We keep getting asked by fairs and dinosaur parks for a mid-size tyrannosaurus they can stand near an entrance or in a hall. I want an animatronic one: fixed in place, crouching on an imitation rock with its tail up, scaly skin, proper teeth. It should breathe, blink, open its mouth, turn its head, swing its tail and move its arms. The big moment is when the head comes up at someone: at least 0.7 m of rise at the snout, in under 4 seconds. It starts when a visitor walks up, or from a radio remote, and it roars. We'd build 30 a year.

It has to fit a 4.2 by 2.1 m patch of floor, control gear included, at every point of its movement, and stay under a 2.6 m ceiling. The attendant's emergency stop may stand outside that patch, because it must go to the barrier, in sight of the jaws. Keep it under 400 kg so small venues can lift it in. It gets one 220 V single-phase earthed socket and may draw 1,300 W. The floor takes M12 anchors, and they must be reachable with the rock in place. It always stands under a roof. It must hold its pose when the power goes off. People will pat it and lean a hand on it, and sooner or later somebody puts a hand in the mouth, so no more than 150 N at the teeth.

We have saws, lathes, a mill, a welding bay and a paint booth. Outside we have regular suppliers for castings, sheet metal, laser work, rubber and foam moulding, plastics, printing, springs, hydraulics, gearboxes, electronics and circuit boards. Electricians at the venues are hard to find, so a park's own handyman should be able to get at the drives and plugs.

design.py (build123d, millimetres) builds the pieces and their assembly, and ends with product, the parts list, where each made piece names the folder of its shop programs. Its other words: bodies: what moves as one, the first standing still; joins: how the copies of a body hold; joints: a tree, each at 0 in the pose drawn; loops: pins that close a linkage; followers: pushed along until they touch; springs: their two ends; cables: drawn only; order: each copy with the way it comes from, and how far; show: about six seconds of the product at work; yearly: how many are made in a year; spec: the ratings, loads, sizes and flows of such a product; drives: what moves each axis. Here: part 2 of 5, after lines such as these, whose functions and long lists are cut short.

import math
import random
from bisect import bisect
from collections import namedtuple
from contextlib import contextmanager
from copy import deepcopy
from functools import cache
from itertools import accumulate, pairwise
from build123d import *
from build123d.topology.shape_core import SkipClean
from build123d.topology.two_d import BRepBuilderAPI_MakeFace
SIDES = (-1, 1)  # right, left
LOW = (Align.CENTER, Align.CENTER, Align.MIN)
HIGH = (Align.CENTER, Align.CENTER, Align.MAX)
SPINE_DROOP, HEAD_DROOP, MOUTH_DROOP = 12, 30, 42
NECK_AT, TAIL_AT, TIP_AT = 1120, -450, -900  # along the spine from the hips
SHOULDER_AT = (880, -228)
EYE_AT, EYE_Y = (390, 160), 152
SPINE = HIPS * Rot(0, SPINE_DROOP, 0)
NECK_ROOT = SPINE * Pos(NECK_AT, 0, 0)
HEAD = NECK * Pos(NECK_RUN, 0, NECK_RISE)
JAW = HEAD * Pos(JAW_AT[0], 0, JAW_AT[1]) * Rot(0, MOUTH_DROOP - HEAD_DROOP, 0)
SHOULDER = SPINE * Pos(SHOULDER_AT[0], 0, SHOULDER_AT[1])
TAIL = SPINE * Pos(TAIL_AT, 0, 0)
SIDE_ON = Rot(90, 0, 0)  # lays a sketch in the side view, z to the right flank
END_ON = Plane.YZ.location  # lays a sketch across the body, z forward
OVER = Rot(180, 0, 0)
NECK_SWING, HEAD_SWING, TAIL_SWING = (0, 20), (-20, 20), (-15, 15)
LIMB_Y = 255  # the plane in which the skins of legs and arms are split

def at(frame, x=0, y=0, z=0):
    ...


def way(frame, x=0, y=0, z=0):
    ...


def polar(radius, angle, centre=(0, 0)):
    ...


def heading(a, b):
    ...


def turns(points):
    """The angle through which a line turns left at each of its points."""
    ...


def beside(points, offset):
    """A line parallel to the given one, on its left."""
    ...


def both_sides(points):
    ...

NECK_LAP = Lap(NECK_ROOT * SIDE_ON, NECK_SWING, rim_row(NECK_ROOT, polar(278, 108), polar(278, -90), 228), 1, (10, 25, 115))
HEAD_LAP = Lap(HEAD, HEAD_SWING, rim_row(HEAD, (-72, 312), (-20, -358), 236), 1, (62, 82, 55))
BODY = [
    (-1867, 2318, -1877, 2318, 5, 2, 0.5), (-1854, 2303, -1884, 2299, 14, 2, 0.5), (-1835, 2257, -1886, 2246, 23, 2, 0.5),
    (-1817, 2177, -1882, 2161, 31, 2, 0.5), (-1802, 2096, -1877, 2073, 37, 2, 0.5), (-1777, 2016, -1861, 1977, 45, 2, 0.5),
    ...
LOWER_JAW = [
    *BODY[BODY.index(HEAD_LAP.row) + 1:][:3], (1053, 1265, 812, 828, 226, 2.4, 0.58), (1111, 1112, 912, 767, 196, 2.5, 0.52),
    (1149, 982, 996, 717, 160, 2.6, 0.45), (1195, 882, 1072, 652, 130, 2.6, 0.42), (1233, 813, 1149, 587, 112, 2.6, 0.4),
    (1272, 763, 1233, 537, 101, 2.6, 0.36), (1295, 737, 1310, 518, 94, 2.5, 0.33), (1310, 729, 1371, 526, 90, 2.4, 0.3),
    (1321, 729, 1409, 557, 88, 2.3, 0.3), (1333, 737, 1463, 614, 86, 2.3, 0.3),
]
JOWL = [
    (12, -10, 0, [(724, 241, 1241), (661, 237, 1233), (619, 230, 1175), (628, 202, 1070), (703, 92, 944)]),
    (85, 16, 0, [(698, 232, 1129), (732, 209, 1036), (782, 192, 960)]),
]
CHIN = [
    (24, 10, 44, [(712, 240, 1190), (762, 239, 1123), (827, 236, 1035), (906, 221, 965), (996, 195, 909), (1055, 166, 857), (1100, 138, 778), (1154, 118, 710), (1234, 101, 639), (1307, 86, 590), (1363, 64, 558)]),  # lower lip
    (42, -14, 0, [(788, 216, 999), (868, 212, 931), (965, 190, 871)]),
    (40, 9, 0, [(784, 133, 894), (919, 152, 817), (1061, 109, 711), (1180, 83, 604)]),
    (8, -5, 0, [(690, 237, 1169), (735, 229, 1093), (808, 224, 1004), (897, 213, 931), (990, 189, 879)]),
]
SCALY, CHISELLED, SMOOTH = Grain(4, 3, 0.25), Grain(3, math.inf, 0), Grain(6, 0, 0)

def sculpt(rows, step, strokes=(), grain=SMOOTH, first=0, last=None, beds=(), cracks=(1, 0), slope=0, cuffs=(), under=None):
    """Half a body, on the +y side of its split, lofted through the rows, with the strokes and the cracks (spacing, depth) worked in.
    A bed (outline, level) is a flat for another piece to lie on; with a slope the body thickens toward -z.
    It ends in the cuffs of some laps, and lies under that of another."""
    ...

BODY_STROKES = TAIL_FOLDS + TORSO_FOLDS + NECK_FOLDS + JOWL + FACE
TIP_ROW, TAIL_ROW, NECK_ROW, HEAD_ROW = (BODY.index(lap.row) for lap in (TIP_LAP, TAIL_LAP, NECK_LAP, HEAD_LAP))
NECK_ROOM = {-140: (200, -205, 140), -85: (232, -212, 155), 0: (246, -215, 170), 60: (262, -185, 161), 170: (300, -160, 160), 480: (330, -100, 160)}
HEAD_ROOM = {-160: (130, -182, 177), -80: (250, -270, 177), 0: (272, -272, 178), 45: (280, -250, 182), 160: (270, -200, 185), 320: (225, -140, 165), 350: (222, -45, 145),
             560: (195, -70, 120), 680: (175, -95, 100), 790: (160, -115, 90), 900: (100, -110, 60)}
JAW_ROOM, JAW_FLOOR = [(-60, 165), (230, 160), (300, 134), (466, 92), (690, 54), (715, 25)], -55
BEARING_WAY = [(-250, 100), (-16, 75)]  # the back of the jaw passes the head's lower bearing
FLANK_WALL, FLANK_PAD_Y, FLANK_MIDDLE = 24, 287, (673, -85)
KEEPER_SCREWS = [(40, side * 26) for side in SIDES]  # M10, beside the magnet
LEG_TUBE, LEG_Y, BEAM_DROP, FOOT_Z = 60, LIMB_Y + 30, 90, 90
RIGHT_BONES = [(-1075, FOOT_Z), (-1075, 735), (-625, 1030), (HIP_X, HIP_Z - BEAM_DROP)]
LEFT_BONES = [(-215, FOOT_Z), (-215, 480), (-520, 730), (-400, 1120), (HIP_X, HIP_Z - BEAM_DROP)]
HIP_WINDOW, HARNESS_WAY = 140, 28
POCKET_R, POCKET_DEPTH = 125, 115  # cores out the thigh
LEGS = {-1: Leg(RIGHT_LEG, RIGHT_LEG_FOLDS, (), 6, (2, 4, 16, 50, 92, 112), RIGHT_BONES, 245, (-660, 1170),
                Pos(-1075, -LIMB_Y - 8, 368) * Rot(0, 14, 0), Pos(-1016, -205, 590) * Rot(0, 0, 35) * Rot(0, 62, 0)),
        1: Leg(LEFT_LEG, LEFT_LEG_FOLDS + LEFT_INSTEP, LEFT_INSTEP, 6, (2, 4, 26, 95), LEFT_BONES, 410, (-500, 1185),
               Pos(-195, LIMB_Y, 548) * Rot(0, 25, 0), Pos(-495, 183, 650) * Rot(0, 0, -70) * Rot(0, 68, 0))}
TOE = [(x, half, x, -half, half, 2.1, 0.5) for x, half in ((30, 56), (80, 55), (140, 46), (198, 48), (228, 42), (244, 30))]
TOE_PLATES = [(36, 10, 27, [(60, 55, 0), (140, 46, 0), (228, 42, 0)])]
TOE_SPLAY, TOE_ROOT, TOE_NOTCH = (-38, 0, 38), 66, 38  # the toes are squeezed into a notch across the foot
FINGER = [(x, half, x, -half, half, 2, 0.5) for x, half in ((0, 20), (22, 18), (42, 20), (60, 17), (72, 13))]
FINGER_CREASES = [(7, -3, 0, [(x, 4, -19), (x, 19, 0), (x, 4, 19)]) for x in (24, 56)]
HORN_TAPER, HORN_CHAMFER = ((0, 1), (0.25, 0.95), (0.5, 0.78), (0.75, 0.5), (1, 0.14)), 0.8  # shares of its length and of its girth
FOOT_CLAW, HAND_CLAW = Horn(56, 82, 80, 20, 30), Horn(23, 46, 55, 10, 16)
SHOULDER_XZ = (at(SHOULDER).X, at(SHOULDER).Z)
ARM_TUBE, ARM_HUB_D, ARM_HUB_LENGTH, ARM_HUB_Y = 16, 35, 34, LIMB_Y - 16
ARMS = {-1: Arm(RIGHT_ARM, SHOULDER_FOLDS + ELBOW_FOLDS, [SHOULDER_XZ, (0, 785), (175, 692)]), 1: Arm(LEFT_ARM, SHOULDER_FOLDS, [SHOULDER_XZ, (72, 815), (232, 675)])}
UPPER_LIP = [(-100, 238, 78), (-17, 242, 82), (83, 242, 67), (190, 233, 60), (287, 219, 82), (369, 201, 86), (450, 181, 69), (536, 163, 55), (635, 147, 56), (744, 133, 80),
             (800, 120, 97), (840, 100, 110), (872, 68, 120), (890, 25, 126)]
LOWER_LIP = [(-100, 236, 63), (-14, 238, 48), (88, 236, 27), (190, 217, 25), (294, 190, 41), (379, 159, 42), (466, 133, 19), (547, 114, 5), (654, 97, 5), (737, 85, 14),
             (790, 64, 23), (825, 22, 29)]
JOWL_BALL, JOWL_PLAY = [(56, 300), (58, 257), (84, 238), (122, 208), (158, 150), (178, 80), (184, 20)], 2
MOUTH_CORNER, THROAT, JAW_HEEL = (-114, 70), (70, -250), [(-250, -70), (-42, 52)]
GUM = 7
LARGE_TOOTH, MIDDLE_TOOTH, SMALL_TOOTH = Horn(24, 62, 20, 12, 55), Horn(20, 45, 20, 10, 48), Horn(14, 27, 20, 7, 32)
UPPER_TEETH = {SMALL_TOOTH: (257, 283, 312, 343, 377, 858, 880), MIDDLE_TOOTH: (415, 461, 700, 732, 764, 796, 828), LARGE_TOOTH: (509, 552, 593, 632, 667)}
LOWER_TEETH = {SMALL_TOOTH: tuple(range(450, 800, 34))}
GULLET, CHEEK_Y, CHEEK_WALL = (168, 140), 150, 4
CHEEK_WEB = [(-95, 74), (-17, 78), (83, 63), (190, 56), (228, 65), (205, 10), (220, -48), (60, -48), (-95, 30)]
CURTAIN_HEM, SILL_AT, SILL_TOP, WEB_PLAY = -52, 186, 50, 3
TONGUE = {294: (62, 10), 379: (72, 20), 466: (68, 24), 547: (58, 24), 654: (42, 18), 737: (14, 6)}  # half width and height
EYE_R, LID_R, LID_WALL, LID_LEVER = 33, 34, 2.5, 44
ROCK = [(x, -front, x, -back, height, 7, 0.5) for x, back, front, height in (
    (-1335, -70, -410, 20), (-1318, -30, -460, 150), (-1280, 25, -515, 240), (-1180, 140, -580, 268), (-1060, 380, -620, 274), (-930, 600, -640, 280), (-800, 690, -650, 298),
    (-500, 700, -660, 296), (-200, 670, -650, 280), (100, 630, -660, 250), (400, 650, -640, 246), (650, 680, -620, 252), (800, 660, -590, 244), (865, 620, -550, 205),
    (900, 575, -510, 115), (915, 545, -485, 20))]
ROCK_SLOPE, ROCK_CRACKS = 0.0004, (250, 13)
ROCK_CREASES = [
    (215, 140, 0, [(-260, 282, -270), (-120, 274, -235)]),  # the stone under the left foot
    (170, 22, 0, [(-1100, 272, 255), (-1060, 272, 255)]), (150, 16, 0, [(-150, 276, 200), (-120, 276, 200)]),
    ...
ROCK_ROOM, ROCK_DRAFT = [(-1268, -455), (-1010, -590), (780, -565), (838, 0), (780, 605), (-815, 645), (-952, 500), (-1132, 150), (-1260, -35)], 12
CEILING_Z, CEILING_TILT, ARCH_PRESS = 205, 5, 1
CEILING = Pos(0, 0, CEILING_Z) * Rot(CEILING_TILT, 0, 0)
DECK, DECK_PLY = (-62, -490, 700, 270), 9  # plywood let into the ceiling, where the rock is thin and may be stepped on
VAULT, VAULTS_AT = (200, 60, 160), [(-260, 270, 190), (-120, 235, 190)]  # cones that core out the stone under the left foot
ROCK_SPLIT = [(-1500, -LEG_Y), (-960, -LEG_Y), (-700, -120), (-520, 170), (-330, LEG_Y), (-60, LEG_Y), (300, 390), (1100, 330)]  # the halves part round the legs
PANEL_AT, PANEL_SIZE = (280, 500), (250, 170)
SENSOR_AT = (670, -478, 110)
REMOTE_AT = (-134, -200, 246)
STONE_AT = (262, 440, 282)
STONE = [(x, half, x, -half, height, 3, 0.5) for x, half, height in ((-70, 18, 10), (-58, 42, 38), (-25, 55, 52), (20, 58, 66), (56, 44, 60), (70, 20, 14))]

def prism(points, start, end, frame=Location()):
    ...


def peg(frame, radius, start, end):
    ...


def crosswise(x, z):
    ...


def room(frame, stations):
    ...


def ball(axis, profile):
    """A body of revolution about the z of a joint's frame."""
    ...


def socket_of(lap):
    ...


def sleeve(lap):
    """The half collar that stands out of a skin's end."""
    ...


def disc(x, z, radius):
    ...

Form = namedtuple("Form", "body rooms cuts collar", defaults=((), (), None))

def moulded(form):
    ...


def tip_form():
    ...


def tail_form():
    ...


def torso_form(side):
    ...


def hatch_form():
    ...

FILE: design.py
@cache
def neck_form():
    body = sculpt(BODY, 7.5, BODY_STROKES, SCALY, NECK_ROW, HEAD_ROW, cuffs=[HEAD_LAP], under=NECK_LAP)
    return Form(body, (room(NECK_ROOT, NECK_ROOM), socket_of(HEAD_LAP)), (), sleeve(NECK_LAP))


def jowl(play=0):
    return ball(JAW * SIDE_ON * Rot(0, 0, 90), both_sides([(0, JOWL_BALL[0][1]), *beside(JOWL_BALL, -play)]))


def lip_line(lip, rise=0):
    return [(along, height + rise) for along, _, height in lip]


@cache
def head_form():
    eye = HEAD * Pos(EYE_AT[0], EYE_Y, EYE_AT[1])
    socket_r = LID_R + LID_WALL + 1.5
    with BuildPart() as socket:
        with BuildSketch(Plane(eye)):
            with BuildLine():
                Polyline((socket_r, 0), (socket_r, -EYE_Y), (0, -EYE_Y), (0, socket_r))
                CenterArc((0, 0), socket_r, 0, 90)
            make_face()
        revolve(axis=Axis(eye.position, (0, 1, 0)))
    lever_room = prism([(-20, -58), (20, -58), (20, 52), (-20, 52)], 22, EYE_Y, eye * SIDE_ON) + prism([(-19, 0), (12, 0), (12, 51), (-19, 51)], -2, 30, eye * SIDE_ON)
    gape = [MOUTH_CORNER, *lip_line(UPPER_LIP), (1000, 162), (1000, THROAT[1]), THROAT]
    mouth = prism([(0, 0), *reversed(lip_line(LOWER_LIP[:2])), *gape], -400, 10, JAW * SIDE_ON)
    cheek = jowl() & prism([(-250, THROAT[1]), (-250, MOUTH_CORNER[1]), *gape], -400, 10, JAW * SIDE_ON)
    body = sculpt(BODY, 7, BODY_STROKES + CHIN, SCALY, HEAD_ROW, under=HEAD_LAP)
    return Form(body, (room(HEAD, HEAD_ROOM), lever_room), (mouth + cheek, socket.part), sleeve(HEAD_LAP))


@cache
def jaw_form():
    cheek = prism([(0, 0), THROAT, (-350, -350), (-350, 200), (0, 200)], -290, 10, JAW * SIDE_ON) - jowl(JOWL_PLAY)
    skull = prism([*JAW_HEEL, *lip_line(LOWER_LIP[1:]), (1000, 60), (1000, 800), (-400, 800), (-400, JAW_HEEL[0][1])], -400, 10, JAW * SIDE_ON)
    throat = room(HEAD, {station: size for station, size in HEAD_ROOM.items() if station <= 160}) + prism(both_sides(BEARING_WAY), THROAT[1], 0, JAW)
    with SkipClean():
        body = sculpt(LOWER_JAW, 7.5, CHIN + JOWL, SCALY, under=HEAD_LAP) - cheek
    return Form(body, cuts=(skull + prism(both_sides(JAW_ROOM), JAW_FLOOR, 120, JAW) + throat,))


def root_holes(lip, teeth, facing):
    """The holes for the teeth in the left half of a jaw: where each begins, its way, diameter and depth; facing is 1 for the lower jaw."""
    return [(at(JAW, *spot), way(JAW, z=-facing), size.root_d, size.root - GUM + 1) for size in teeth for spot in tooth_spots(lip, teeth, size) if spot[1] > 0]


def sockets(holes, stand_off=GUM):
    return [Plane(start, z_dir=along).location * turned([(0, -stand_off), (d / 2, -stand_off), (d / 2, depth), (0, depth + 0.3 * d)]) for start, along, d, depth in holes]


def socketed(blank, holes):
    hollows = sockets(holes)
    with SkipClean(), BuildPart() as part:
        add(blank, clean=False)
        add(hollows, clean=False, mode=Mode.SUBTRACT)
    return part.part


def inner_rows(rows, first, widths):
    """The rows of a limb's inner half, which thins out where the torso lies."""
    return [(*row[:4], widths[k] if k < len(widths) else row[4], *row[5:]) for k, row in enumerate(rows[first:])]


@cache
def leg_form(side, outer):
    leg = LEGS[side]
    instep = [at(leg.toes, x, 0, z) for x, z in both_sides([(TOE_ROOT, TOE_NOTCH), (300, TOE_NOTCH)])]
    hollows = [prism([(corner.X, corner.Z) for corner in instep], -400, 10, SIDE_ON)]
    hollows.append(prism([(-1400, 0), (200, 0), (200, leg.sole), (-1400, leg.sole)], -400, 10, SIDE_ON))
    if not outer:
        return Form(sculpt(inner_rows(leg.rows, leg.inner_from, leg.inner_widths), 10, leg.inner_folds, SCALY), cuts=tuple(hollows))
    bones, half = [*leg.bones[:-1], polar(THIGH_OVERRUN + 5, heading(*leg.bones[-2:]), leg.bones[-1])], LEG_TUBE / 2
    hollows += [prism(beside(bones, half) + beside(bones, -half)[::-1], -LEG_TUBE, 10, SIDE_ON), peg(crosswise(*leg.bones[-1]), HIP_WINDOW - 8, -10, HARNESS_WAY + 2)]
    hollows.append(peg(crosswise(*leg.pocket), POCKET_R, -10, POCKET_DEPTH))
    if side > 0:
        hollows.append(prism(beside(bones, half + HARNESS_WAY + 10) + bones[::-1], -HARNESS_WAY, 10, SIDE_ON))
    return Form(sculpt(leg.rows, 10, leg.folds, SCALY), cuts=tuple(hollows))


@cache
def arm_form(side, outer):
    arm = ARMS[side]
    if not outer:
        return Form(sculpt(inner_rows(arm.rows, 3, (16, 42)), 8, arm.folds, SCALY))
    groove = prism(beside(arm.bones, ARM_TUBE / 2 + 4) + beside(arm.bones, -ARM_TUBE / 2)[::-1], -ARM_TUBE, 10, SIDE_ON)
    hub = peg(crosswise(*SHOULDER_XZ), ARM_HUB_D / 2, -10, ARM_HUB_Y + ARM_HUB_LENGTH - LIMB_Y)
    return Form(sculpt(arm.rows, 7, arm.folds, SCALY), cuts=(groove, hub))


def digit(rows, strokes=()):
    """A toe or finger along x, its back toward +y."""
    with SkipClean():
        return sculpt(rows, 6, strokes) + sculpt(rows, 6).mirror(Plane.XZ)


def claw_holes(rows, claw, splays=(0,)):
    """The sockets for the claws, in the ends of the toes or of a finger."""
    return [(at(Rot(0, splay, 0), rows[-1][0]), way(Rot(0, splay, 0), -1), claw.root_d, claw.root + 1) for splay in splays]


@cache
def toes_form():
    toe, fan = digit(TOE, TOE_PLATES), [Rot(0, splay, 0) for splay in TOE_SPLAY]
    with SkipClean():
        toes = Part() + [turn * toe for turn in fan]
    return Form(toes, cuts=(prism(both_sides([(-100, 200), (TOE_ROOT, 200)]), -200, 200),))


@cache
def finger_form():
    return Form(digit(FINGER, FINGER_CREASES))


@cache
def rock_body():
    beds = [(disc(leg.bones[0][0], -side * LIMB_Y, 140), leg.sole) for side, leg in LEGS.items()] + [(disc(x, -y, 95), z) for x, y, z in (REMOTE_AT, STONE_AT)]
    return sculpt(ROCK, 21, ROCK_CREASES, CHISELLED, beds=beds, cracks=ROCK_CRACKS, slope=ROCK_SLOPE)


@cache
def rock_form(side):
    """The rock lies on its back: y is up."""
    floor = SIDE_ON.inverse()
    with BuildPart() as hollow:
        with BuildSketch(Plane(floor * Pos(0, 0, -10))):
            Polygon(*ROCK_ROOM, align=None)
        extrude(amount=300, taper=ROCK_DRAFT)
    inside = hollow.part & peg(floor * CEILING, 2000, -500, 0)
    other_half = prism([*ROCK_SPLIT, (ROCK_SPLIT[-1][0], -side * 900), (ROCK_SPLIT[0][0], -side * 900)], -10, 600, floor)
    half = LEG_TUBE / 2 + 2
    legs = [prism([(-half - way_past, -half), (half, -half), (half, half), (-half - way_past, half)], 0, 600, floor * Pos(LEGS[s].bones[0][0], s * LEG_Y)) for s, way_past in ((-1, 0), (1, HARNESS_WAY))]
    wide, high, (x, y) = (PANEL_SIZE[0] / 2, PANEL_SIZE[1] + 15, PANEL_AT) if side > 0 else (30, SENSOR_AT[2] + 30, SENSOR_AT[:2])
    cave = prism([(-wide, 0), (wide, 0), (wide + 50, side * 300), (-wide - 50, side * 300)], -10, high, floor * Pos(x, y))
    vaults = [Solid.make_cone(*VAULT, Plane(floor * Pos(spot))) for spot in VAULTS_AT]
    tunnels = [prism([(x0, side * LEG_Y), (x1, side * LEG_Y), (x1, side * 850), (x0, side * 850)], -10, TUNNEL_HEIGHT, floor) for x0, x1 in TUNNELS[side]]
    x0, y0, x1, y1 = DECK
    rebate = prism([(x0 - 1, y0 - 1), (x1 + 1, y0 - 1), (x1 + 1, y1 + 1), (x0 - 1, y1 + 1)], -10, ARCH_PRESS + DECK_PLY, floor * CEILING)
    return Form(rock_body(), cuts=(other_half + inside + vaults + legs + cave + tunnels + rebate,))


@cache
def stone_form():
    return Form(sculpt(STONE, 7, (), CHISELLED, cracks=(55, 7)))


def make_right_tip_skin():
    return moulded(tip_form()).mirror(Plane.XZ)


def make_left_tip_skin():
    return moulded(tip_form())


def make_right_tail_skin():
    return moulded(tail_form()).mirror(Plane.XZ)


def make_left_tail_skin():
    return moulded(tail_form())


def make_right_torso_skin():
    return moulded(torso_form(-1)).mirror(Plane.XZ)


def make_left_torso_skin():
    return moulded(torso_form(1))


def make_right_hatch_skin():
    return moulded(hatch_form()).mirror(Plane.XZ)


def make_left_hatch_skin():
    return moulded(hatch_form())


def make_right_neck_skin():
    return moulded(neck_form()).mirror(Plane.XZ)


def make_left_neck_skin():
    return moulded(neck_form())


def make_right_head_skin():
    return make_left_head_skin().mirror(Plane.XZ)


@cache
def make_left_head_skin():
    return socketed(moulded(head_form()), root_holes(UPPER_LIP, UPPER_TEETH, -1))


def make_right_jaw_skin():
    return make_left_jaw_skin().mirror(Plane.XZ)


@cache
def make_left_jaw_skin():
    return socketed(moulded(jaw_form()), root_holes(LOWER_LIP, LOWER_TEETH, 1))


def make_right_leg_outer_skin():
    return moulded(leg_form(-1, True)).mirror(Plane.XZ)


def make_right_leg_inner_skin():
    return moulded(leg_form(-1, False))


def make_left_leg_outer_skin():
    return moulded(leg_form(1, True))


def make_left_leg_inner_skin():
    return moulded(leg_form(1, False)).mirror(Plane.XZ)


def make_right_arm_outer_skin():
    return moulded(arm_form(-1, True)).mirror(Plane.XZ)


def make_right_arm_inner_skin():
    return moulded(arm_form(-1, False))


def make_left_arm_outer_skin():
    return moulded(arm_form(1, True))


def make_left_arm_inner_skin():
    return moulded(arm_form(1, False)).mirror(Plane.XZ)


def make_toes():
    return socketed(moulded(toes_form()), claw_holes(TOE, FOOT_CLAW, TOE_SPLAY))


def make_digit():
    return socketed(moulded(finger_form()), claw_holes(FINGER, HAND_CLAW))


def make_front_rock():
    return moulded(rock_form(-1))


def make_rear_rock():
    return moulded(rock_form(1))


def make_stone():
    return moulded(stone_form())


def horn(size):
    """A curved cone along z on a round root; it curls toward -x."""
    bend = size.length / math.radians(size.curl)
    with BuildPart() as part:
        for along, girth in HORN_TAPER:
            with BuildSketch(Plane(Pos(-bend, 0, 0) * Rot(0, -along * size.curl, 0) * Pos(bend, 0, 0))):
                Circle(girth * size.d / 2)
        loft()
        Cylinder(size.root_d / 2, size.root, align=HIGH)
        chamfer(part.edges().sort_by(Axis.Z)[0], HORN_CHAMFER)
    return part.part


def make_large_tooth():
    return horn(LARGE_TOOTH)


def make_middle_tooth():
    return horn(MIDDLE_TOOTH)


def make_small_tooth():
    """A straight cone"""
    r, root_r, root = SMALL_TOOTH.d / 2, SMALL_TOOTH.root_d / 2, SMALL_TOOTH.root
    with BuildPart() as part:
        with BuildSketch(Plane.XZ):
            Polygon((0, -root), (root_r - HORN_CHAMFER, -root), (root_r, HORN_CHAMFER - root), (root_r, 0),
                    *((girth * r, along * SMALL_TOOTH.length) for along, girth in HORN_TAPER), (0, SMALL_TOOTH.length), align=None)
        revolve(axis=Axis.Z)
    return part.part


def make_foot_claw():
    return horn(FOOT_CLAW)


def make_small_claw():
    return horn(HAND_CLAW)


def tooth_spots(lip, teeth, size):
    """Where the teeth of one size stand, just inside a lip."""
    spots = []
    for along in teeth.get(size, ()):
        k = bisect([point[0] for point in lip], along)
        a, b = lip[k - 1], lip[k]
        _, half, height = (u + (v - u) * (along - a[0]) / (b[0] - a[0]) for u, v in zip(a, b))
        x, y = polar(size.d / 2 + 4, heading(a, b) - 90, (along, half))
        spots += [(x, side * y, height + (x - along) * (b[2] - a[2]) / (b[0] - a[0])) for side in SIDES]
    return spots


def lining(lip, teeth, thickness, gullet):
    """The red lining of one jaw, with its sockets for the teeth and the gullet's opening."""
    plan = [*gullet, (lip[0][0], gullet[-1][1]), *(point[:2] for point in lip)]
    with BuildPart() as part:
        with BuildSketch(Plane.XZ):
            Polygon(*lip_line(lip, min(thickness, 0)), *reversed(lip_line(lip, max(thickness, 0))), align=None)
        extrude(amount=300, both=True)
        with BuildSketch():
            Polygon(*reversed(both_sides(plan)), align=None)
            for size in teeth:
                with Locations(*(spot[:2] for spot in tooth_spots(lip, teeth, size))):
                    Circle(size.root_d / 2, mode=Mode.SUBTRACT)
        extrude(amount=300, both=True, mode=Mode.INTERSECT)
    return part.part


def make_palate():
    gums = lining(UPPER_LIP, UPPER_TEETH, -GUM, [GULLET])
    with BuildPart() as part:
        add(gums)
        with BuildSketch(*(Plane.XZ.offset(side * CHEEK_Y) for side in SIDES)):
            Polygon(*reversed(CHEEK_WEB), align=None)
        extrude(amount=CHEEK_WALL / 2, both=True)
        with BuildSketch(Plane.YZ.offset(GULLET[0])):
            with Locations((0, CURTAIN_HEM)):
                Rectangle(2 * CHEEK_Y, SILL_TOP + GUM - CURTAIN_HEM, align=(Align.CENTER, Align.MIN))
            with Locations(*((side * JAW_BOW.corners[0][1], JAW_FLOOR + BOW / 2) for side in SIDES)):
                Circle(BOW / 2 + WEB_PLAY, mode=Mode.SUBTRACT)
        extrude(amount=CHEEK_WALL)
    return part.part


def make_mouth_floor():
    inner, outer = (CHEEK_Y + side * (CHEEK_WALL / 2 + WEB_PLAY) for side in SIDES)
    slot_end = max(CHEEK_WEB)[0] + WEB_PLAY
    gums = lining(LOWER_LIP[1:], LOWER_TEETH, GUM, [(SILL_AT, inner), (slot_end, inner), (slot_end, outer)])
    with BuildPart() as part:
        add(gums)
        with Locations((SILL_AT, 0, SILL_TOP)):
            Box(CHEEK_WALL + 1, 2 * GULLET[1], 3 * GUM, align=(Align.MIN, Align.CENTER, Align.MAX))
    return part.part


def make_tongue():
    with BuildPart() as part:
        for along, height in lip_line(LOWER_LIP, GUM):
            if along in TONGUE:
                with BuildSketch(Plane(Pos(along, 0, height) * END_ON)):
                    Ellipse(*TONGUE[along])
                    split(bisect_by=Plane.ZX)
        loft(ruled=True)
    return part.part


# ---------------------------------------------------------------- stock forms
Tube = namedtuple("Tube", "size wall length start end holes", defaults=(0, 0, ()))  # square tube along x, with bevelled ends
Bore = namedtuple("Bore", "x y d axis tapped", defaults=(False,))  # through both walls, or tapped in the top one
Bent = namedtuple("Bent", "d wall corners")  # rod or round tube, bent in a plane: x, y and radius of each corner
Spring = namedtuple("Spring", "wire outer coils free fitted")
Anchor = namedtuple("Anchor", "d length seat_d seat_width seats")  # a pin with a groove for each spring's hook
THIN, PLATE, THICK = 3, 6, 12


def sawn(tube):
    half, radius = tube.size / 2, 1.5 * tube.wall
    start, end = (half * math.tan(math.radians(bevel)) for bevel in (tube.start, tube.end))
    with BuildPart() as part:
        with BuildSketch(Plane.YZ.offset(-tube.size)):
            RectangleRounded(tube.size, tube.size, radius)
            RectangleRounded(tube.size - 2 * tube.wall, tube.size - 2 * tube.wall, radius - tube.wall, mode=Mode.SUBTRACT)
        extrude(amount=tube.length + 2 * tube.size)
        with BuildSketch(Plane.XZ):
            Polygon((-2 * start, -tube.size), (tube.length - 2 * end, -tube.size), (tube.length + 2 * end, tube.size), (2 * start, tube.size), align=None)
        extrude(amount=tube.size, both=True, mode=Mode.INTERSECT)
        for hole in tube.holes:
            with Locations((hole.x, hole.y, half * hole.tapped)):
                Cylinder(hole.d / 2, tube.size if hole.tapped else 2 * tube.size, rotation=(90 * (hole.axis == "y"), 0, 0), mode=Mode.SUBTRACT)
    return part.part


def bends(rod):
    """Each bend of a rod: where it begins and ends, its angle and its radius."""
    found = []
    for before, corner, angle in zip(rod.corners, rod.corners[1:-1], turns(rod.corners)[1:]):
        inward, reach = heading(before, corner), corner[2] * math.tan(math.radians(abs(angle) / 2))
        if abs(angle) > 0.1:
            found.append((polar(-reach, inward, corner), polar(reach, inward + angle, corner), angle, corner[2]))
    return found


def bent(rod):
    first, second = (Vector(corner[:2]) for corner in rod.corners[:2])
    with BuildPart() as part:
        with BuildLine() as path:
            here = first
            for start, end, _, _ in bends(rod):
                TangentArc(start, end, tangent=Line(here, start) % 1)
                here = end
            Line(here, rod.corners[-1][:2])
        with BuildSketch(Plane(first, x_dir=(0, 0, 1), z_dir=second - first)):
            Circle(rod.d / 2)
            if rod.wall:
                Circle(rod.d / 2 - rod.wall, mode=Mode.SUBTRACT)
        sweep(path=path.wire())
    return part.part


def belt(*circles):
    """The outline of a belt laid anticlockwise round circles (x, y, radius); a negative radius is a hollow corner."""
    runs = []
    for a, b in pairwise([*circles, circles[0]]):
        outward = heading(a, b) - math.degrees(math.acos((a[2] - b[2]) / math.dist(a[:2], b[:2])))
        runs.append((polar(a[2], outward, a), polar(b[2], outward, b)))
    with BuildSketch() as sketch:
        with BuildLine():
            for (start, end), (following, _) in pairwise([*runs, runs[0]]):
                TangentArc(end, following, tangent=Line(start, end) % 1)
        make_face()
    return sketch.sketch


def oblong(x0, y0, x1, y1, radius=5):
    return belt((x0 + radius, y0 + radius, radius), (x1 - radius, y0 + radius, radius), (x1 - radius, y1 - radius, radius), (x0 + radius, y1 - radius, radius))


def plate(outline, thickness, holes=(), windows=()):
    """A flat piece with round holes (x, y, diameter) and other cut-outs."""
    with BuildPart() as part:
        with BuildSketch():
            add(outline)
            for window in windows:
                add(window, mode=Mode.SUBTRACT)
            for x, y, d in holes:
                with Locations((x, y)):
                    Circle(d / 2, mode=Mode.SUBTRACT)
        extrude(amount=thickness)
    return part.part


def turned(profile):
    with BuildPart() as part:
        with BuildSketch(Plane.XZ):
            Polygon(*profile, align=None)
        revolve(axis=Axis.Z)
    return part.part


def bar(d, length, bore=0, edge=1):
    """The profile of a round bar or sleeve with chamfered ends."""
    return [(bore / 2, 0), (d / 2 - edge, 0), (d / 2, edge), (d / 2, length - edge), (d / 2 - edge, length), (bore / 2, length)]


def grooved(anchor):
    """The profile of a spring anchor."""
    plain, r, seat_r, half = bar(anchor.d, anchor.length), anchor.d / 2, anchor.seat_d / 2, anchor.seat_width / 2
    return [*plain[:3], *(corner for z in anchor.seats for corner in ((r, z - half), (seat_r, z - half), (seat_r, z + half), (r, z + half))), *plain[3:]]


def ring(bore, outside_d, height):
    return turned([(bore / 2, 0), (outside_d / 2, 0), (outside_d / 2, height), (bore / 2, height)])


def coil(spring):
    """A tension spring: the envelope of its coils, and a hook at each end, drawn as far as the middle of its wire"""
    mean = spring.outer - spring.wire
    with BuildPart() as part:
        with BuildSketch(Plane.XY.offset(mean - spring.wire / 4)):
            Circle(spring.outer / 2)
            Circle(spring.outer / 2 - spring.wire, mode=Mode.SUBTRACT)
        extrude(amount=spring.fitted - 2 * mean + spring.wire / 2)
        with Locations(*((0, 0, z) for z in (mean, spring.fitted - mean))):
            Box(mean, spring.wire / 2, spring.wire / 2)
        with Locations(*(Pos(0, 0, z) * SIDE_ON for z in (mean / 2, spring.fitted - mean / 2))):
            Torus(mean / 2, spring.wire / 2)
        Box(2 * spring.outer, 2 * spring.outer, spring.fitted, align=LOW, mode=Mode.INTERSECT)
    return part.part


# ---------------------------------------------------------------- standard parts and bought units
PITCH = {3: 0.5, 4: 0.7, 6: 1, 8: 1.25, 10: 1.5, 12: 1.75, 16: 2}
CLEARANCE = {3: 3.4, 4: 4.5, 6: 6.6, 8: 9, 10: 11, 12: 13.5, 16: 18}
CAP = {3: 5.5, 4: 7, 6: 10, 8: 13, 10: 16, 12: 18, 16: 24}  # a cap screw's head, and a nut across its flats
LOCK_NUT = {3: (2.4, 4), 4: (3.2, 5), 10: (8.4, 11.4), 12: (10.8, 14.4), 16: (14.8, 19.6)}
WASHER = {6: (6.4, 12, 1.6), 8: (8.4, 16, 1.6), 10: (10.5, 20, 2), 12: (13, 24, 2.5)}
LARGE_WASHER = {6: (6.4, 18, 1.6), 10: (10.5, 30, 2.5)}  # ISO 7093
RodEnd = namedtuple("RodEnd", "d ball width head body shank reach depth spacer")  # ISO 12240-4, female
END_3, END_10, END_12 = RodEnd(3, 7.9, 6, 12, 4.5, 6, 21, 10, 2), RodEnd(10, 19, 14, 28, 10.5, 17, 43, 21, 6), RodEnd(12, 22.2, 16, 32, 12, 19, 50, 24, 6)
# The output faces are those of the worm gearboxes NMRV 030, 050 and 063.
Gear = namedtuple("Gear", "half top width centres shaft key key_top circle screw spigot motor_d motor_length crank gap hub end")
SMALL_GEAR = Gear(40, 57, 56, 30, 14, 5, 9, 65, 6, 55, 63, 125, 12, 8, 19, END_10)
MIDDLE_GEAR = Gear(60, 84, 85, 50, 25, 8, 15.5, 85, 8, 70, 85, 190, 15, 15, 25.5, END_12)
LARGE_GEAR = Gear(72, 102, 103, 63, 25, 8, 15.5, 95, 8, 80, 103, 200, 15, 15, 25.5, END_12)
# The torso's crank and the breathing cam are drawn against a collar by a screw in the shaft's DIN 332 D centre hole
ShaftEnd = namedtuple("ShaftEnd", "collar shoulder seat screw depth")
TORSO_END, CAM_END = ShaftEnd(35, PLATE, 24, 10, 22), ShaftEnd(20, PLATE + SMALL_GEAR.gap, SMALL_GEAR.crank, 6, 16)
Block = namedtuple("Block", "bore height length width foot span hole boss ring_d ring_from ring_to screw")
UCP207 = Block(35, 47.6, 167, 48, 18, 127, 17, 46, 47, -17.5, 25.4, 12)
UCP205 = Block(25, 36.5, 140, 38, 15, 105, 13, 35, 34, -14.3, 19.8, 10)
KP002 = Block(15, 22, 80, 16, 7, 63, 7, 21, 22, -5.5, 11, 6)
UCFL205 = Block(25, 16, 130, 68, 13, 99, 16, 27, 34, -14.3, 19.8, 12)
UCFL204 = Block(20, 15, 113, 60, 11, 90, 12, 25.5, 29, -12.7, 18.3, 10)
PLUG = (22, 14)
NUT_HEIGHT, HEX_HEAD = {12: 10.8}, {8: 5.3, 16: 10}
EyeBolt = namedtuple("EyeBolt", "d length bore eye_d width")
EYE_BOLT = EyeBolt(12, 100, 12, 25, 14)  # DIN 444 LB
LIFTING_SHANK = 20.5  # DIN 580, M12
GasLink = namedtuple("GasLink", "length body_d body_length stud")
GAS_LINK = GasLink(150, 28, 130, 18)
MAGNET_D, MAGNET_HEIGHT = 32, 7


def screw(d, length):
    with BuildPart() as part:
        Cylinder(d / 2, length, align=HIGH)
        Cylinder(CAP[d] / 2, d, align=LOW)
        with BuildSketch(Plane.XY.offset(d)):
            RegularPolygon(0.4 * d, 6, major_radius=False)
        extrude(amount=-0.55 * d, mode=Mode.SUBTRACT)
    return part.part


def button_screw(d, length):
    """ISO 7380."""
    with BuildPart() as part:
        Cylinder(1.75 * d / 2, 0.55 * d, align=LOW)
        fillet(part.edges().sort_by(Axis.Z)[-1], 0.45 * d)
        with BuildSketch(part.faces().sort_by(Axis.Z)[-1]):
            RegularPolygon(0.3 * d, 6, major_radius=False)
        extrude(amount=-0.35 * d, mode=Mode.SUBTRACT)
        Cylinder(d / 2, length, align=HIGH)
    return part.part


def nut(d, height, overall=0):
    with BuildPart() as part:
        with BuildSketch():
            RegularPolygon(CAP[d] / 2, 6, major_radius=False)
        extrude(amount=height)
        if overall:
            Cylinder(0.45 * CAP[d], overall, align=LOW)
        Hole(d / 2)
    return part.part


def hex_bolt(d, length):
    with BuildPart() as part:
        with BuildSketch():
            RegularPolygon(CAP[d] / 2, 6, major_radius=False)
        extrude(amount=HEX_HEAD[d])
        Cylinder(d / 2, length, align=HIGH)
    return part.part


def make_eye_bolt():
    """The eye lies at the origin, its bore along x."""
    with BuildPart() as part:
        Cylinder(EYE_BOLT.d / 2, EYE_BOLT.length, align=LOW)
        with Locations(END_ON):
            Cylinder(EYE_BOLT.eye_d / 2, EYE_BOLT.width)
            Hole(EYE_BOLT.bore / 2)
    return part.part


def make_lifting_eye():
    with BuildPart() as part:
        Cylinder(6, LIFTING_SHANK, align=HIGH)
        Cylinder(15, 10, align=LOW)
        with Locations(Pos(0, 0, 28) * SIDE_ON):
            Torus(21, 6)
    return part.part


def make_gas_link():
    shoulder = GAS_LINK.body_length
    return turned([(0, -GAS_LINK.stud), (5, -GAS_LINK.stud), (5, 0), *bar(GAS_LINK.body_d, shoulder, 10.06, 3)[1:], (5.03, 20), (0, 20)])


def make_gas_link_rod():
    return turned([(0, 20), (5, 20), (5, GAS_LINK.length + GAS_LINK.stud), (0, GAS_LINK.length + GAS_LINK.stud)])


def stud(d, length):
    with BuildPart() as part:
        Cylinder(d / 2, length, align=HIGH)
    return part.part


def make_e_clip():
    with BuildPart() as part:
        with BuildSketch():
            Circle(11.5)
            Circle(6, mode=Mode.SUBTRACT)
            Rectangle(12, 10, align=(Align.MIN, Align.CENTER), mode=Mode.SUBTRACT)
        extrude(amount=1.3)
    return part.part


def rod_end(size):
    with BuildPart() as part:
        Cylinder(size.head / 2, size.body)
        with Locations(Plane.YZ.offset(size.reach)):
            Cylinder(size.shank / 2, size.reach - size.head / 2 + 1, align=HIGH)
            Cylinder(size.d / 2, size.depth, align=HIGH, mode=Mode.SUBTRACT)
        Sphere(size.ball / 2 + 0.03, mode=Mode.SUBTRACT)
    return part.part


def rod_end_ball(size):
    with BuildPart() as part:
        Sphere(size.ball / 2)
        Box(size.head, size.head, size.width, mode=Mode.INTERSECT)
        Hole(size.d / 2)
    return part.part


def gear_screws(gear, centre=(0, 0)):
    return [polar(gear.circle / 2, angle, centre) for angle in (45, 135, 225, 315)]


def gear_plug(gear):
    """Where the lead goes into a gearmotor's plug."""
    return -gear.half - gear.motor_length + PLUG[0], gear.centres, -gear.motor_d - PLUG[1]


def gearmotor(gear):
    """A worm gearbox with its motor; z = 0 is the face that is screwed to the plate."""
    with BuildPart() as part:
        with BuildSketch():
            with Locations((0, (gear.top - gear.half) / 2)):
                RectangleRounded(2 * gear.half, gear.top + gear.half, 0.2 * gear.half)
        extrude(amount=-gear.width)
        Cylinder(gear.spigot / 2, 3, align=LOW)
        with Locations(Plane((-gear.half + 1, gear.centres, -gear.motor_d / 2 - 1), z_dir=(-1, 0, 0))):
            Cylinder(gear.motor_d / 2, gear.motor_length + 1, align=LOW)
        with Locations(gear_plug(gear)):
            Box(PLUG[0], PLUG[0], 2 * PLUG[1], align=LOW)
        with Locations((0, 0, -gear.width)):
            Cylinder(gear.spigot / 2, 6, align=HIGH)  # cover of the park switch
        with Locations((0, 0, -5)):
            Cylinder(gear.shaft / 2 + 0.05, 10, align=LOW, mode=Mode.SUBTRACT)
            Cylinder(gear.shaft + 0.05, gear.width - 10, align=HIGH, mode=Mode.SUBTRACT)
        with Locations(*gear_screws(gear)):
            Cylinder(gear.screw / 2, 2 * gear.screw, align=HIGH, mode=Mode.SUBTRACT)
    return part.part


def gear_output(gear):
    """The worm wheel's hub and shaft, with its DIN 6885 key."""
    seat = PLATE + gear.gap
    with BuildPart() as part:
        with Locations((0, 0, -5.05)):
            Cylinder(gear.shaft, gear.width - 10.1, align=HIGH)
            Cylinder(gear.shaft / 2 - 0.01, seat + gear.crank + 5.05, align=LOW)
        chamfer(part.edges().sort_by(Axis.Z)[-1], 0.5)
        with Locations((gear.key_top / 2, 0, seat)):
            Box(gear.key_top, gear.key - 0.02, gear.crank - 1, align=LOW)
    return part.part


def shaft_tip(end):
    """The shaft ends short of its washer, so that the screw clamps the hub."""
    return end.shoulder + end.seat - 0.5


def collared_output(gear, end):
    """The worm wheel's hub and shaft, with a collar, a DIN 6885 key and a tapped centre hole."""
    with BuildPart() as part:
        with Locations((0, 0, -5.05)):
            Cylinder(gear.shaft, gear.width - 10.1, align=HIGH)
            Cylinder(gear.shaft / 2 - 0.01, shaft_tip(end) + 5.05, align=LOW)
        chamfer(part.edges().sort_by(Axis.Z)[-1], 0.5)
        with Locations((0, 0, end.shoulder)):
            Cylinder(end.collar / 2, end.shoulder - 3.5, align=HIGH)
        with Locations((gear.key_top / 2, 0, end.shoulder + 1)):
            Box(gear.key_top, gear.key - 0.02, end.seat - 2, align=LOW)
        with Locations((0, 0, shaft_tip(end))):
            Hole(end.screw / 2, end.depth)
    return part.part


def insert_ring(block, play=0):
    """The inner ring of a bearing unit, with its balls."""
    r, race = block.ring_d / 2 + play, block.bore / 6 + play
    return turned([(block.bore / 2, block.ring_from), (r, block.ring_from), (r, -race), (r + race, -race), (r + race, race), (r, race), (r, block.ring_to), (block.bore / 2, block.ring_to)])


def ring_screw(block):
    """The size of the set screw in a bearing's ring, and the place of its tip."""
    d = 6 if block.bore >= 20 else 4
    return d, Pos(0, block.bore / 2, block.ring_to - 0.75 * d) * Rot(-90, 0, 0)

def bearing_ring(block):
    (d, tip), blank = ring_screw(block), insert_ring(block)
    with BuildPart() as part:
        add(blank)
        with Locations(tip):
            Cylinder(d / 2, block.ring_d - block.bore + 0.2, mode=Mode.SUBTRACT)
    return part.part


def pillow_block(block):
    """The shaft lies along z, the foot toward -y."""
    seat = insert_ring(block, 0.03)
    with BuildPart() as part:
        Cylinder(block.boss, 0.62 * block.width)
        with Locations((0, block.foot / 2 - block.height)):
            Box(block.length, block.foot, block.width)
            with GridLocations(block.span, 0, 2, 1):
                Cylinder(block.hole / 2, block.foot, rotation=(90, 0, 0), mode=Mode.SUBTRACT)
        Hole(block.ring_d / 2 + 0.03)
        add(seat, mode=Mode.SUBTRACT)
    return part.part


def flange_bearing(block):
    """The shaft lies along z, the flange toward -z."""
    ear = (block.length - block.span) / 2
    outline, seat = belt((-block.span / 2, 0, ear), (0, 0, block.width / 2), (block.span / 2, 0, ear), (0, 0, block.width / 2)), insert_ring(block, 0.03)
    with BuildPart() as part:
        with BuildSketch(Plane.XY.offset(-block.height)):
            add(outline)
            with GridLocations(block.span, 0, 2, 1):
                Circle(block.hole / 2, mode=Mode.SUBTRACT)
        extrude(amount=block.foot)
        with Locations((0, 0, -block.height)):
            Cylinder(block.width / 2 - 1, block.boss, align=LOW)
        Hole(block.ring_d / 2 + 0.03)
        add(seat, mode=Mode.SUBTRACT)
    return part.part


# ---------------------------------------------------------------- drives
# Each is laid out in the plane of its lever's outer face, from the joint's axis: the gearmotor's shaft, the way its motor
# points, the crank's throw, and the lever's length, its angle at rest and its swing from there.
Drive = namedtuple("Drive", "plane gear centre motor_way throw lever angle swing")
CHORD, NECK_TUBE, TAIL_TUBE, TAIL_LEVEL = 40, 50, 30, 70
KNUCKLE, KNUCKLE_LEVEL = 34, 76  # a knuckle's plates lie this far to each side of its middle
TORSO_DRIVE = Drive(SPINE * Pos(0, -56, 0) * SIDE_ON, LARGE_GEAR, (437, -78), 180, 38, 400, 21, (-10, 0))
NECK_DRIVE = Drive(NECK_ROOT * Pos(0, -NECK_TUBE / 2 - THICK, 0) * SIDE_ON, MIDDLE_GEAR, (-320, -93), 180, 26, 150, -95, NECK_SWING)
HEAD_DRIVE = Drive(HEAD * Pos(0, 0, CHORD / 2 + THICK), SMALL_GEAR, (-180, -75), 90, 28, 80, -90, HEAD_SWING)
JAW_DRIVE = Drive(JAW * Pos(0, -KNUCKLE - THICK, 0) * SIDE_ON * Rot(0, 0, MOUTH_DROOP - HEAD_DROOP), SMALL_GEAR, (87, 246), 180, 24, 90, 15, (-30, 0))
ARM_DRIVE = Drive(SHOULDER * Pos(0, -46, 0) * SIDE_ON, SMALL_GEAR, (-140, -42), 180, 19, 90, -108, (0, 24))
TAIL_DRIVE = Drive(TAIL * Pos(0, 0, TAIL_LEVEL - TAIL_TUBE / 2 - THICK) * OVER, SMALL_GEAR, (190, -77), 0, 22, 80, -90, TAIL_SWING)
TORSO_BOSS_D, TORSO_RECESS_D = 44, 34
TORSO_BOSS = PLATE + LARGE_GEAR.gap - TORSO_END.shoulder
TORSO_RECESS = TORSO_BOSS + LARGE_GEAR.crank - TORSO_END.seat
BREATH_AT, BREATH_LEVEL = 640, 50
BREATH_PLATE = SPINE * Pos(BREATH_AT, 0, BREATH_LEVEL) * END_ON
CAM_LOW, CAM_NOSE, CAM_FLANK = 30, 25, 50
ROLLER_D, ROLLER_WIDTH = 22, 7
FLAP_HINGE, FLAP_PLANE, FLAP_WIRE = (75, 135), FLANK_MIDDLE[0] - BREATH_AT - THICK / 2, 10
FLAP_END = (FLANK_PAD_Y + 1 - FLAP_WIRE, FLANK_MIDDLE[1] - BREATH_LEVEL)
FOLLOWER_LEVER = 40


def lever_pin(drive, turn=0):
    return polar(drive.lever, drive.angle + turn)


def rod_length(drive):
    """The rod that shares the crank's throw evenly between the ends of the lever's swing."""
    return sum(math.dist(drive.centre, lever_pin(drive, turn)) for turn in drive.swing) / 2


def crank_angle(drive):
    reach, rod = math.dist(drive.centre, lever_pin(drive)), rod_length(drive)
    return heading(drive.centre, lever_pin(drive)) + math.degrees(math.acos((reach ** 2 + drive.throw ** 2 - rod ** 2) / (2 * reach * drive.throw)))


def motor_face(drive):
    return drive.plane * Pos(*drive.centre, -drive.gear.crank - drive.gear.gap - PLATE)


def motor_plate(gear, outline, holes=(), windows=()):
    return plate(outline, PLATE, [(0, 0, gear.spigot + 0.5), *((x, y, CLEARANCE[gear.screw]) for x, y in gear_screws(gear)), *holes], windows)


def keyed(blank, gear):
    """Gives a crank or cam its bore and DIN 6885 keyway."""
    with BuildPart() as part:
        add(blank)
        Hole(gear.shaft / 2)
        Box(gear.key_top + 0.3, gear.key, 2 * (gear.crank + gear.gap), align=(Align.MIN, Align.CENTER, Align.CENTER), mode=Mode.SUBTRACT)
    return part.part


def crank_arm(drive):
    gear = drive.gear
    return plate(belt((0, 0, gear.hub), (-drive.throw, 0, 1.5 * gear.end.d)), gear.crank, [(-drive.throw, 0, gear.end.d)])


def crank(drive):
    """A flat crank, with a set screw that bears on the key."""
    blank = keyed(crank_arm(drive), drive.gear)
    with BuildPart() as part:
        add(blank)
        with Locations(Plane((0, 0, drive.gear.crank / 2), z_dir=(1, 0, 0))):
            Cylinder(3, 60, align=LOW, mode=Mode.SUBTRACT)
    return part.part


def lever(drive, hub, bore):
    d = drive.gear.end.d
    return plate(belt((0, 0, hub), (drive.lever, 0, 1.5 * d)), THICK, [(0, 0, bore + 0.3), (drive.lever, 0, d)])


def make_torso_crank():
    """Its boss reaches back to the shaft's collar; the end screw lies in a recess, under the sweep of the rod."""
    arm = crank_arm(TORSO_DRIVE)
    with BuildPart() as part:
        add(arm)
        Cylinder(TORSO_BOSS_D / 2, TORSO_BOSS, align=HIGH)
        with Locations((0, 0, LARGE_GEAR.crank)):
            Hole(TORSO_RECESS_D / 2, TORSO_RECESS)
    return keyed(part.part, LARGE_GEAR)


def make_neck_crank():
    return crank(NECK_DRIVE)


def make_head_crank():
    return crank(HEAD_DRIVE)


def make_jaw_crank():
    return crank(JAW_DRIVE)


def make_arm_crank():
    return crank(ARM_DRIVE)


def make_tail_crank():
    return crank(TAIL_DRIVE)


def make_breathing_cam():
    with BuildSketch() as oval:
        with Locations((CAM_LOW - CAM_FLANK, 0)):
            Circle(CAM_FLANK)
        with Locations((CAM_FLANK - CAM_LOW, 0)):
            Circle(CAM_FLANK, mode=Mode.INTERSECT)
        fillet([v for v in oval.vertices() if abs(v.X) < 1], CAM_NOSE)
    return keyed(plate(oval.sketch, SMALL_GEAR.crank), SMALL_GEAR)


# ---------------------------------------------------------------- base and legs
BASE_TUBE, BASE_END = 60, 700
BASE_TOP = PLATE + BASE_TUBE
RIGHT_RAIL, LEFT_RAIL = Tube(BASE_TUBE, 3, 1870), Tube(BASE_TUBE, 3, 1600)
CROSS_MEMBER, RAIL_SIDE = Tube(BASE_TUBE, 3, 2 * LEG_Y - BASE_TUBE), LEG_Y + BASE_TUBE / 2
# The outriggers run out under the rock's skirt, so that floor anchors and lifting eyes lie in the open
FRONT_OUTRIGGER, OUTRIGGER = (Tube(CHORD, 3, length, holes=[Bore(length - 22, 0, CLEARANCE[12], "z")]) for length in (385, 430))
OUTRIGGER_X, ARCH_X, ANCHOR_HALF = (-830, 670), (-740, -420, -50, 270, 590), 30
GUSSET_REACH, GUSSET_TOE, GUSSET_LAP, GUSSET_RISE, GUSSET_SNIPE = 100, 5, 30, 10, 6
# The control box stands in the open behind the rock, on two bearers
BOX_AT, BOX_SCREWS = (-443, 915), (228, (-34, 160))
BOX_BEARER = Tube(30, 3, BOX_AT[1] + BOX_SCREWS[1][1] + 15 - RAIL_SIDE, holes=[Bore(BOX_AT[1] + y - RAIL_SIDE, 0, 6, "z", True) for y in BOX_SCREWS[1]])
BEARER_X, CABLE_WAY, TUNNEL_HEIGHT = [BOX_AT[0] + end * BOX_SCREWS[0] for end in SIDES], 42, PLATE + CHORD + 4
TUNNELS = {side: [(x - ANCHOR_HALF - 3, x + ANCHOR_HALF + 3 + CABLE_WAY * (side > 0 > x)) for x in OUTRIGGER_X] + [(x - 20, x + 20) for x in BEARER_X if side > 0] for side in SIDES}
ARCH_TUBE = 20
ARCH_TOP = [CEILING_Z - BASE_TOP + (ARCH_PRESS - ARCH_TUBE / 2) / math.cos(math.radians(CEILING_TILT)) + side * LEG_Y * math.tan(math.radians(CEILING_TILT)) for side in SIDES]
ROCK_ARCH = Bent(ARCH_TUBE, 2, [(-LEG_Y, 0, 0), (-LEG_Y, ARCH_TOP[0], 60), (LEG_Y, ARCH_TOP[1], 60), (LEG_Y, 0, 0)])
FLANGE, FLANGE_BOLTS = 180, [(x * 65, y * 65) for x in SIDES for y in SIDES]
THIGH_OVERRUN = 60


def leg_tubes(bones):
    lengths = [math.dist(a, b) for a, b in pairwise(bones)]
    lengths[-1] += THIGH_OVERRUN
    return [Tube(LEG_TUBE, 4, length, before / 2, -after / 2) for length, (before, after) in zip(lengths, pairwise(turns(bones)))]


RIGHT_FOOT_TUBE, RIGHT_SHIN_TUBE, RIGHT_THIGH_TUBE = leg_tubes(RIGHT_BONES)
LEFT_SOLE_TUBE, LEFT_FOOT_TUBE, LEFT_SHIN_TUBE, LEFT_THIGH_TUBE = leg_tubes(LEFT_BONES)
HIP_BEAM, HIP_BEARING_Y = Tube(LEG_TUBE, 4, 2 * (LIMB_Y - 2 * THICK)), 150
HIP_BEAM_Z = -UCP207.height - THICK - LEG_TUBE / 2
POST_TOP, POST_Y = (-45, 225), round(-at(TORSO_DRIVE.plane).Y) - THICK
TORSO_SPRING_Y, NECK_SPRING_Y, JAW_SPRING_Y, HOOK_PLAY = 66, 52, 64, 0.03
POST_STUD = Anchor(20, TORSO_SPRING_Y - POST_Y + 10, 14, 10, [TORSO_SPRING_Y - POST_Y])
NECK_SPRING_PIN = Anchor(16, 2 * NECK_SPRING_Y + 18, 11, 7, [9, 2 * NECK_SPRING_Y + 9])
JAW_STUD = Anchor(16, JAW_SPRING_Y + CHORD / 2 + PLATE + 7, 11, 4, [JAW_SPRING_Y + CHORD / 2 + PLATE])


def make_anchor_plate():
    return plate(oblong(-60, -ANCHOR_HALF, 48, ANCHOR_HALF, 10), PLATE, [(26, 0, 14)])  # for an M12 floor anchor


def make_outrigger_gusset():
    """It stands on an outrigger and laps over the rail, whose top then takes the outrigger's thrust. The sniped corner clears the outrigger's weld."""
    step = BASE_TUBE - CHORD
    with BuildSketch() as outline:
        Polygon((GUSSET_SNIPE, 0), (GUSSET_REACH, 0), (GUSSET_REACH, GUSSET_TOE), (0, step + GUSSET_RISE), (-GUSSET_LAP, step + GUSSET_RISE),
                (-GUSSET_LAP, step), (0, step), (0, GUSSET_SNIPE), align=None)
        fillet(outline.vertices(), 2)
    return plate(outline.sketch, PLATE)


def make_rock_deck():
    return plate(oblong(*DECK, 20), DECK_PLY)


def flange(hole):
    return plate(oblong(-FLANGE / 2, -FLANGE / 2, FLANGE / 2, FLANGE / 2, 25), THICK, [(0, 0, 30), *((x, y, hole) for x, y in FLANGE_BOLTS)])


def make_leg_flange():
    return flange(CLEARANCE[16])


def make_hip_flange():
    return flange(16)


def make_bearing_seat():
    return plate(oblong(-88, -30, 88, 30), THICK, [(side * UCP207.span / 2, 0, UCP207.screw) for side in SIDES])


def spring_post(front, holes=()):
    half = LEG_TUBE / 2 + 0.2
    outline = belt((-42, HIP_BEAM_Z - 32, 20), (38, HIP_BEAM_Z - 32, 20), *front, (-8, -14, -20), (*POST_TOP, 20), (-72, -40, 20))
    return plate(outline, THICK, [(*POST_TOP, POST_STUD.d + 0.3), *holes], [oblong(-half, HIP_BEAM_Z - half, half, HIP_BEAM_Z + half, 6)])


def make_torque_arm():
    pin = lever_pin(TORSO_DRIVE, -SPINE_DROOP)
    return spring_post([(*pin, 20), (30, 26, -60)], [(*pin, END_12.d)])


def make_spring_post():
    return spring_post([(38, -54, 20)])


# ---------------------------------------------------------------- spine
TOP_LEVEL, BOTTOM_LEVEL, RUMP_LEVEL = 150, -180, -30
TAIL_POST_AT, NECK_FACE = TAIL_AT + 60, NECK_AT - UCP205.height - THICK
TOP_CHORD, BOTTOM_CHORD, RUMP_CHORD = Tube(CHORD, 3, NECK_FACE - TAIL_POST_AT - CHORD), Tube(CHORD, 3, NECK_FACE - 80), Tube(CHORD, 3, 280)
NECK_POST, TAIL_POST = Tube(CHORD, 3, TOP_LEVEL - BOTTOM_LEVEL - CHORD), Tube(CHORD, 3, TOP_LEVEL - RUMP_LEVEL + CHORD)
HIP_SHAFT, NECK_SHAFT, HEAD_SHAFT, TAIL_SHAFT = bar(UCP207.bore, 360), bar(UCP205.bore, 210), bar(UCFL205.bore, 335), bar(UCFL204.bore, 230)
NECK_BEARING_Y, ARM_BEARING_Y, NECK_HORN = 80, 110, (-20, 140)
# A saddle on the top chord carries the eye bolts that tension two springs: the station of the face that the nuts bear on,
# the way that it looks, the bolts' place, and how far their eyes stand from that face.
Saddle = namedtuple("Saddle", "station facing y level stand_off")
TORSO_SADDLE, NECK_SADDLE = Saddle(358, 1, TORSO_SPRING_Y, 185, 32), Saddle(765, -1, NECK_SPRING_Y, 152, 36)
TAIL_SHELVES, HEAD_SHELVES, SHELF_BACK = (0, 156), (-166, 90), 60  # the faces that the flange bearings lie on
JUNCTION = SPINE * Pos(254, CHORD / 2 + THIN, -262) * Rot(-90, 0, 0)
JUNCTION_SCREWS = [(-38, 38), (38, -38)]


def make_hip_cheek():
    return plate(belt((-120, -36, 10), (-35, -36, 10), (50, -62, -25), (85, -186, 10), (140, -186, 10), (140, 156, 10), (-120, 156, 10)), PLATE,
                 [(0, 0, UCP207.bore + 0.3), (-65, 70, 80), (80, 60, 90), (11, -89, 104)])


def make_torso_motor_plate():
    level = TORSO_DRIVE.centre[1]
    return motor_plate(LARGE_GEAR, oblong(-70, BOTTOM_LEVEL - level - 10, 70, TOP_LEVEL - level + 10), [(0, 135, 90)])


def make_neck_motor_plate():
    level = NECK_DRIVE.centre[1]
    return motor_plate(MIDDLE_GEAR, oblong(-62, BOTTOM_LEVEL + CHORD / 2 - level, 62, TOP_LEVEL - CHORD / 2 - level, 2), [(0, 140, 80)])


def make_arm_motor_plate():
    return motor_plate(SMALL_GEAR, oblong(-45, -42, 45, BOTTOM_LEVEL - SHOULDER_AT[1] - ARM_DRIVE.centre[1] + 5))


def make_tail_motor_plate():
    back = SHELF_BACK + CHORD - TAIL_DRIVE.centre[0]
    return motor_plate(SMALL_GEAR, belt((-35, -35, 10), (35, -35, 10), (35, 35, 10), (back + 3, 94, 3), (back + 3, 45, 3)))


def make_breathing_plate():
    x, y = FLAP_HINGE
    notch = oblong(-CHORD / 2 - 0.2, TOP_LEVEL - CHORD / 2 - BREATH_LEVEL, CHORD / 2 + 0.2, 200, 3)
    return motor_plate(SMALL_GEAR, belt((-32, -32, 10), (32, -32, 10), (x, y, 20), (-x, y, 20)), [(side * x, y, PIN_D + 0.3) for side in SIDES], [notch])


def make_neck_bearing_plate():
    return plate(oblong(-102, -72, 102, 72, 10), THICK, [(side * NECK_BEARING_Y, end * UCP205.span / 2, UCP205.screw) for side in SIDES for end in SIDES])


def saddle(size):
    """A plate that straddles the top chord, with a wing for each eye bolt."""
    y, level, foot, half = size.y, size.level, TOP_LEVEL - CHORD / 2 + 6, CHORD / 2 + 0.2
    raised = [(half + 14, foot, 3), (half + 20, level - 23, -3), (y, level, 20)]
    right = [*(raised if level > TOP_LEVEL + half else [(y, level, 20)]), (half, TOP_LEVEL + 38, 20)]
    outline = belt(*right, *((-x, z, r) for x, z, r in reversed(right)))
    return plate(outline, THICK, [(side * y, level, CLEARANCE[EYE_BOLT.d]) for side in SIDES], [oblong(-half, 0, half, TOP_LEVEL + CHORD / 2, 3)])


def make_torso_saddle():
    """Its right wing lies 6 mm over the torque arm, and catches the body if the torso's rod should fail."""
    return saddle(TORSO_SADDLE)


def make_neck_saddle():
    return saddle(NECK_SADDLE)


def make_hatch_keeper():
    return plate(oblong(0, -36, 56, 36, 3), PLATE, [(*spot, 10) for spot in KEEPER_SCREWS])


def make_junction_plate():
    return plate(oblong(-50, -92, 50, 50), THIN, [(*spot, CLEARANCE[4]) for spot in JUNCTION_SCREWS])


def make_shoulder_plate():
    return plate(oblong(-42, -122, 42, 122), PLATE, [(end * KP002.span / 2, side * ARM_BEARING_Y, KP002.screw) for side in SIDES for end in SIDES])


def shelf(block):
    """Carries a flange bearing; the shaft enters by the slot."""
    ear, slot = block.span / 2, block.bore / 2 + 2
    return plate(belt((3 - SHELF_BACK, -22, 3), (0, -ear, 18), (26, -24, 8), (26, 24, 8), (0, ear, 18), (3 - SHELF_BACK, 22, 3)), PLATE,
                 [(0, side * ear, CLEARANCE[block.screw]) for side in SIDES], [belt((0, 0, slot), (50, 0, slot))])


def make_tail_shelf():
    return shelf(UCFL204)


def make_head_shelf():
    return shelf(UCFL205)


def make_follower_lug():
    side = FOLLOWER_LEVER - CHORD / 2 - 3
    return plate(belt((0, 0, 15), (SHELF_BACK + CHORD - 8, -5, 5), (SHELF_BACK + CHORD - 6, side, 3), (SHELF_BACK, side, 3)), THICK, [(0, 0, END_10.d)])


# ---------------------------------------------------------------- plain hinges of jaw, tail tip and flaps
PIN_D, PIN_PLAY, BUSH_D, BUSH_FLANGE, END_PLAY, CLIP = 16, 0.2, 22, 2, 0.3, 1.35  # a bush closes by 0.04 as it is pressed in
BUSH = [(PIN_D / 2, -BUSH_FLANGE), (14, -BUSH_FLANGE), (14, 0), (BUSH_D / 2 + 0.025, 0), (BUSH_D / 2 + 0.025, THICK - 1), (BUSH_D / 2 - 0.5, THICK), (PIN_D / 2, THICK)]
HINGE_SLEEVE = bar(BUSH_D, 2 * (KNUCKLE - BUSH_FLANGE - END_PLAY), PIN_D, 0.5)
HINGE_GRIP, FLAP_GRIP = 2 * (KNUCKLE + THICK + END_PLAY), THICK + BUSH_FLANGE + 2 * END_PLAY
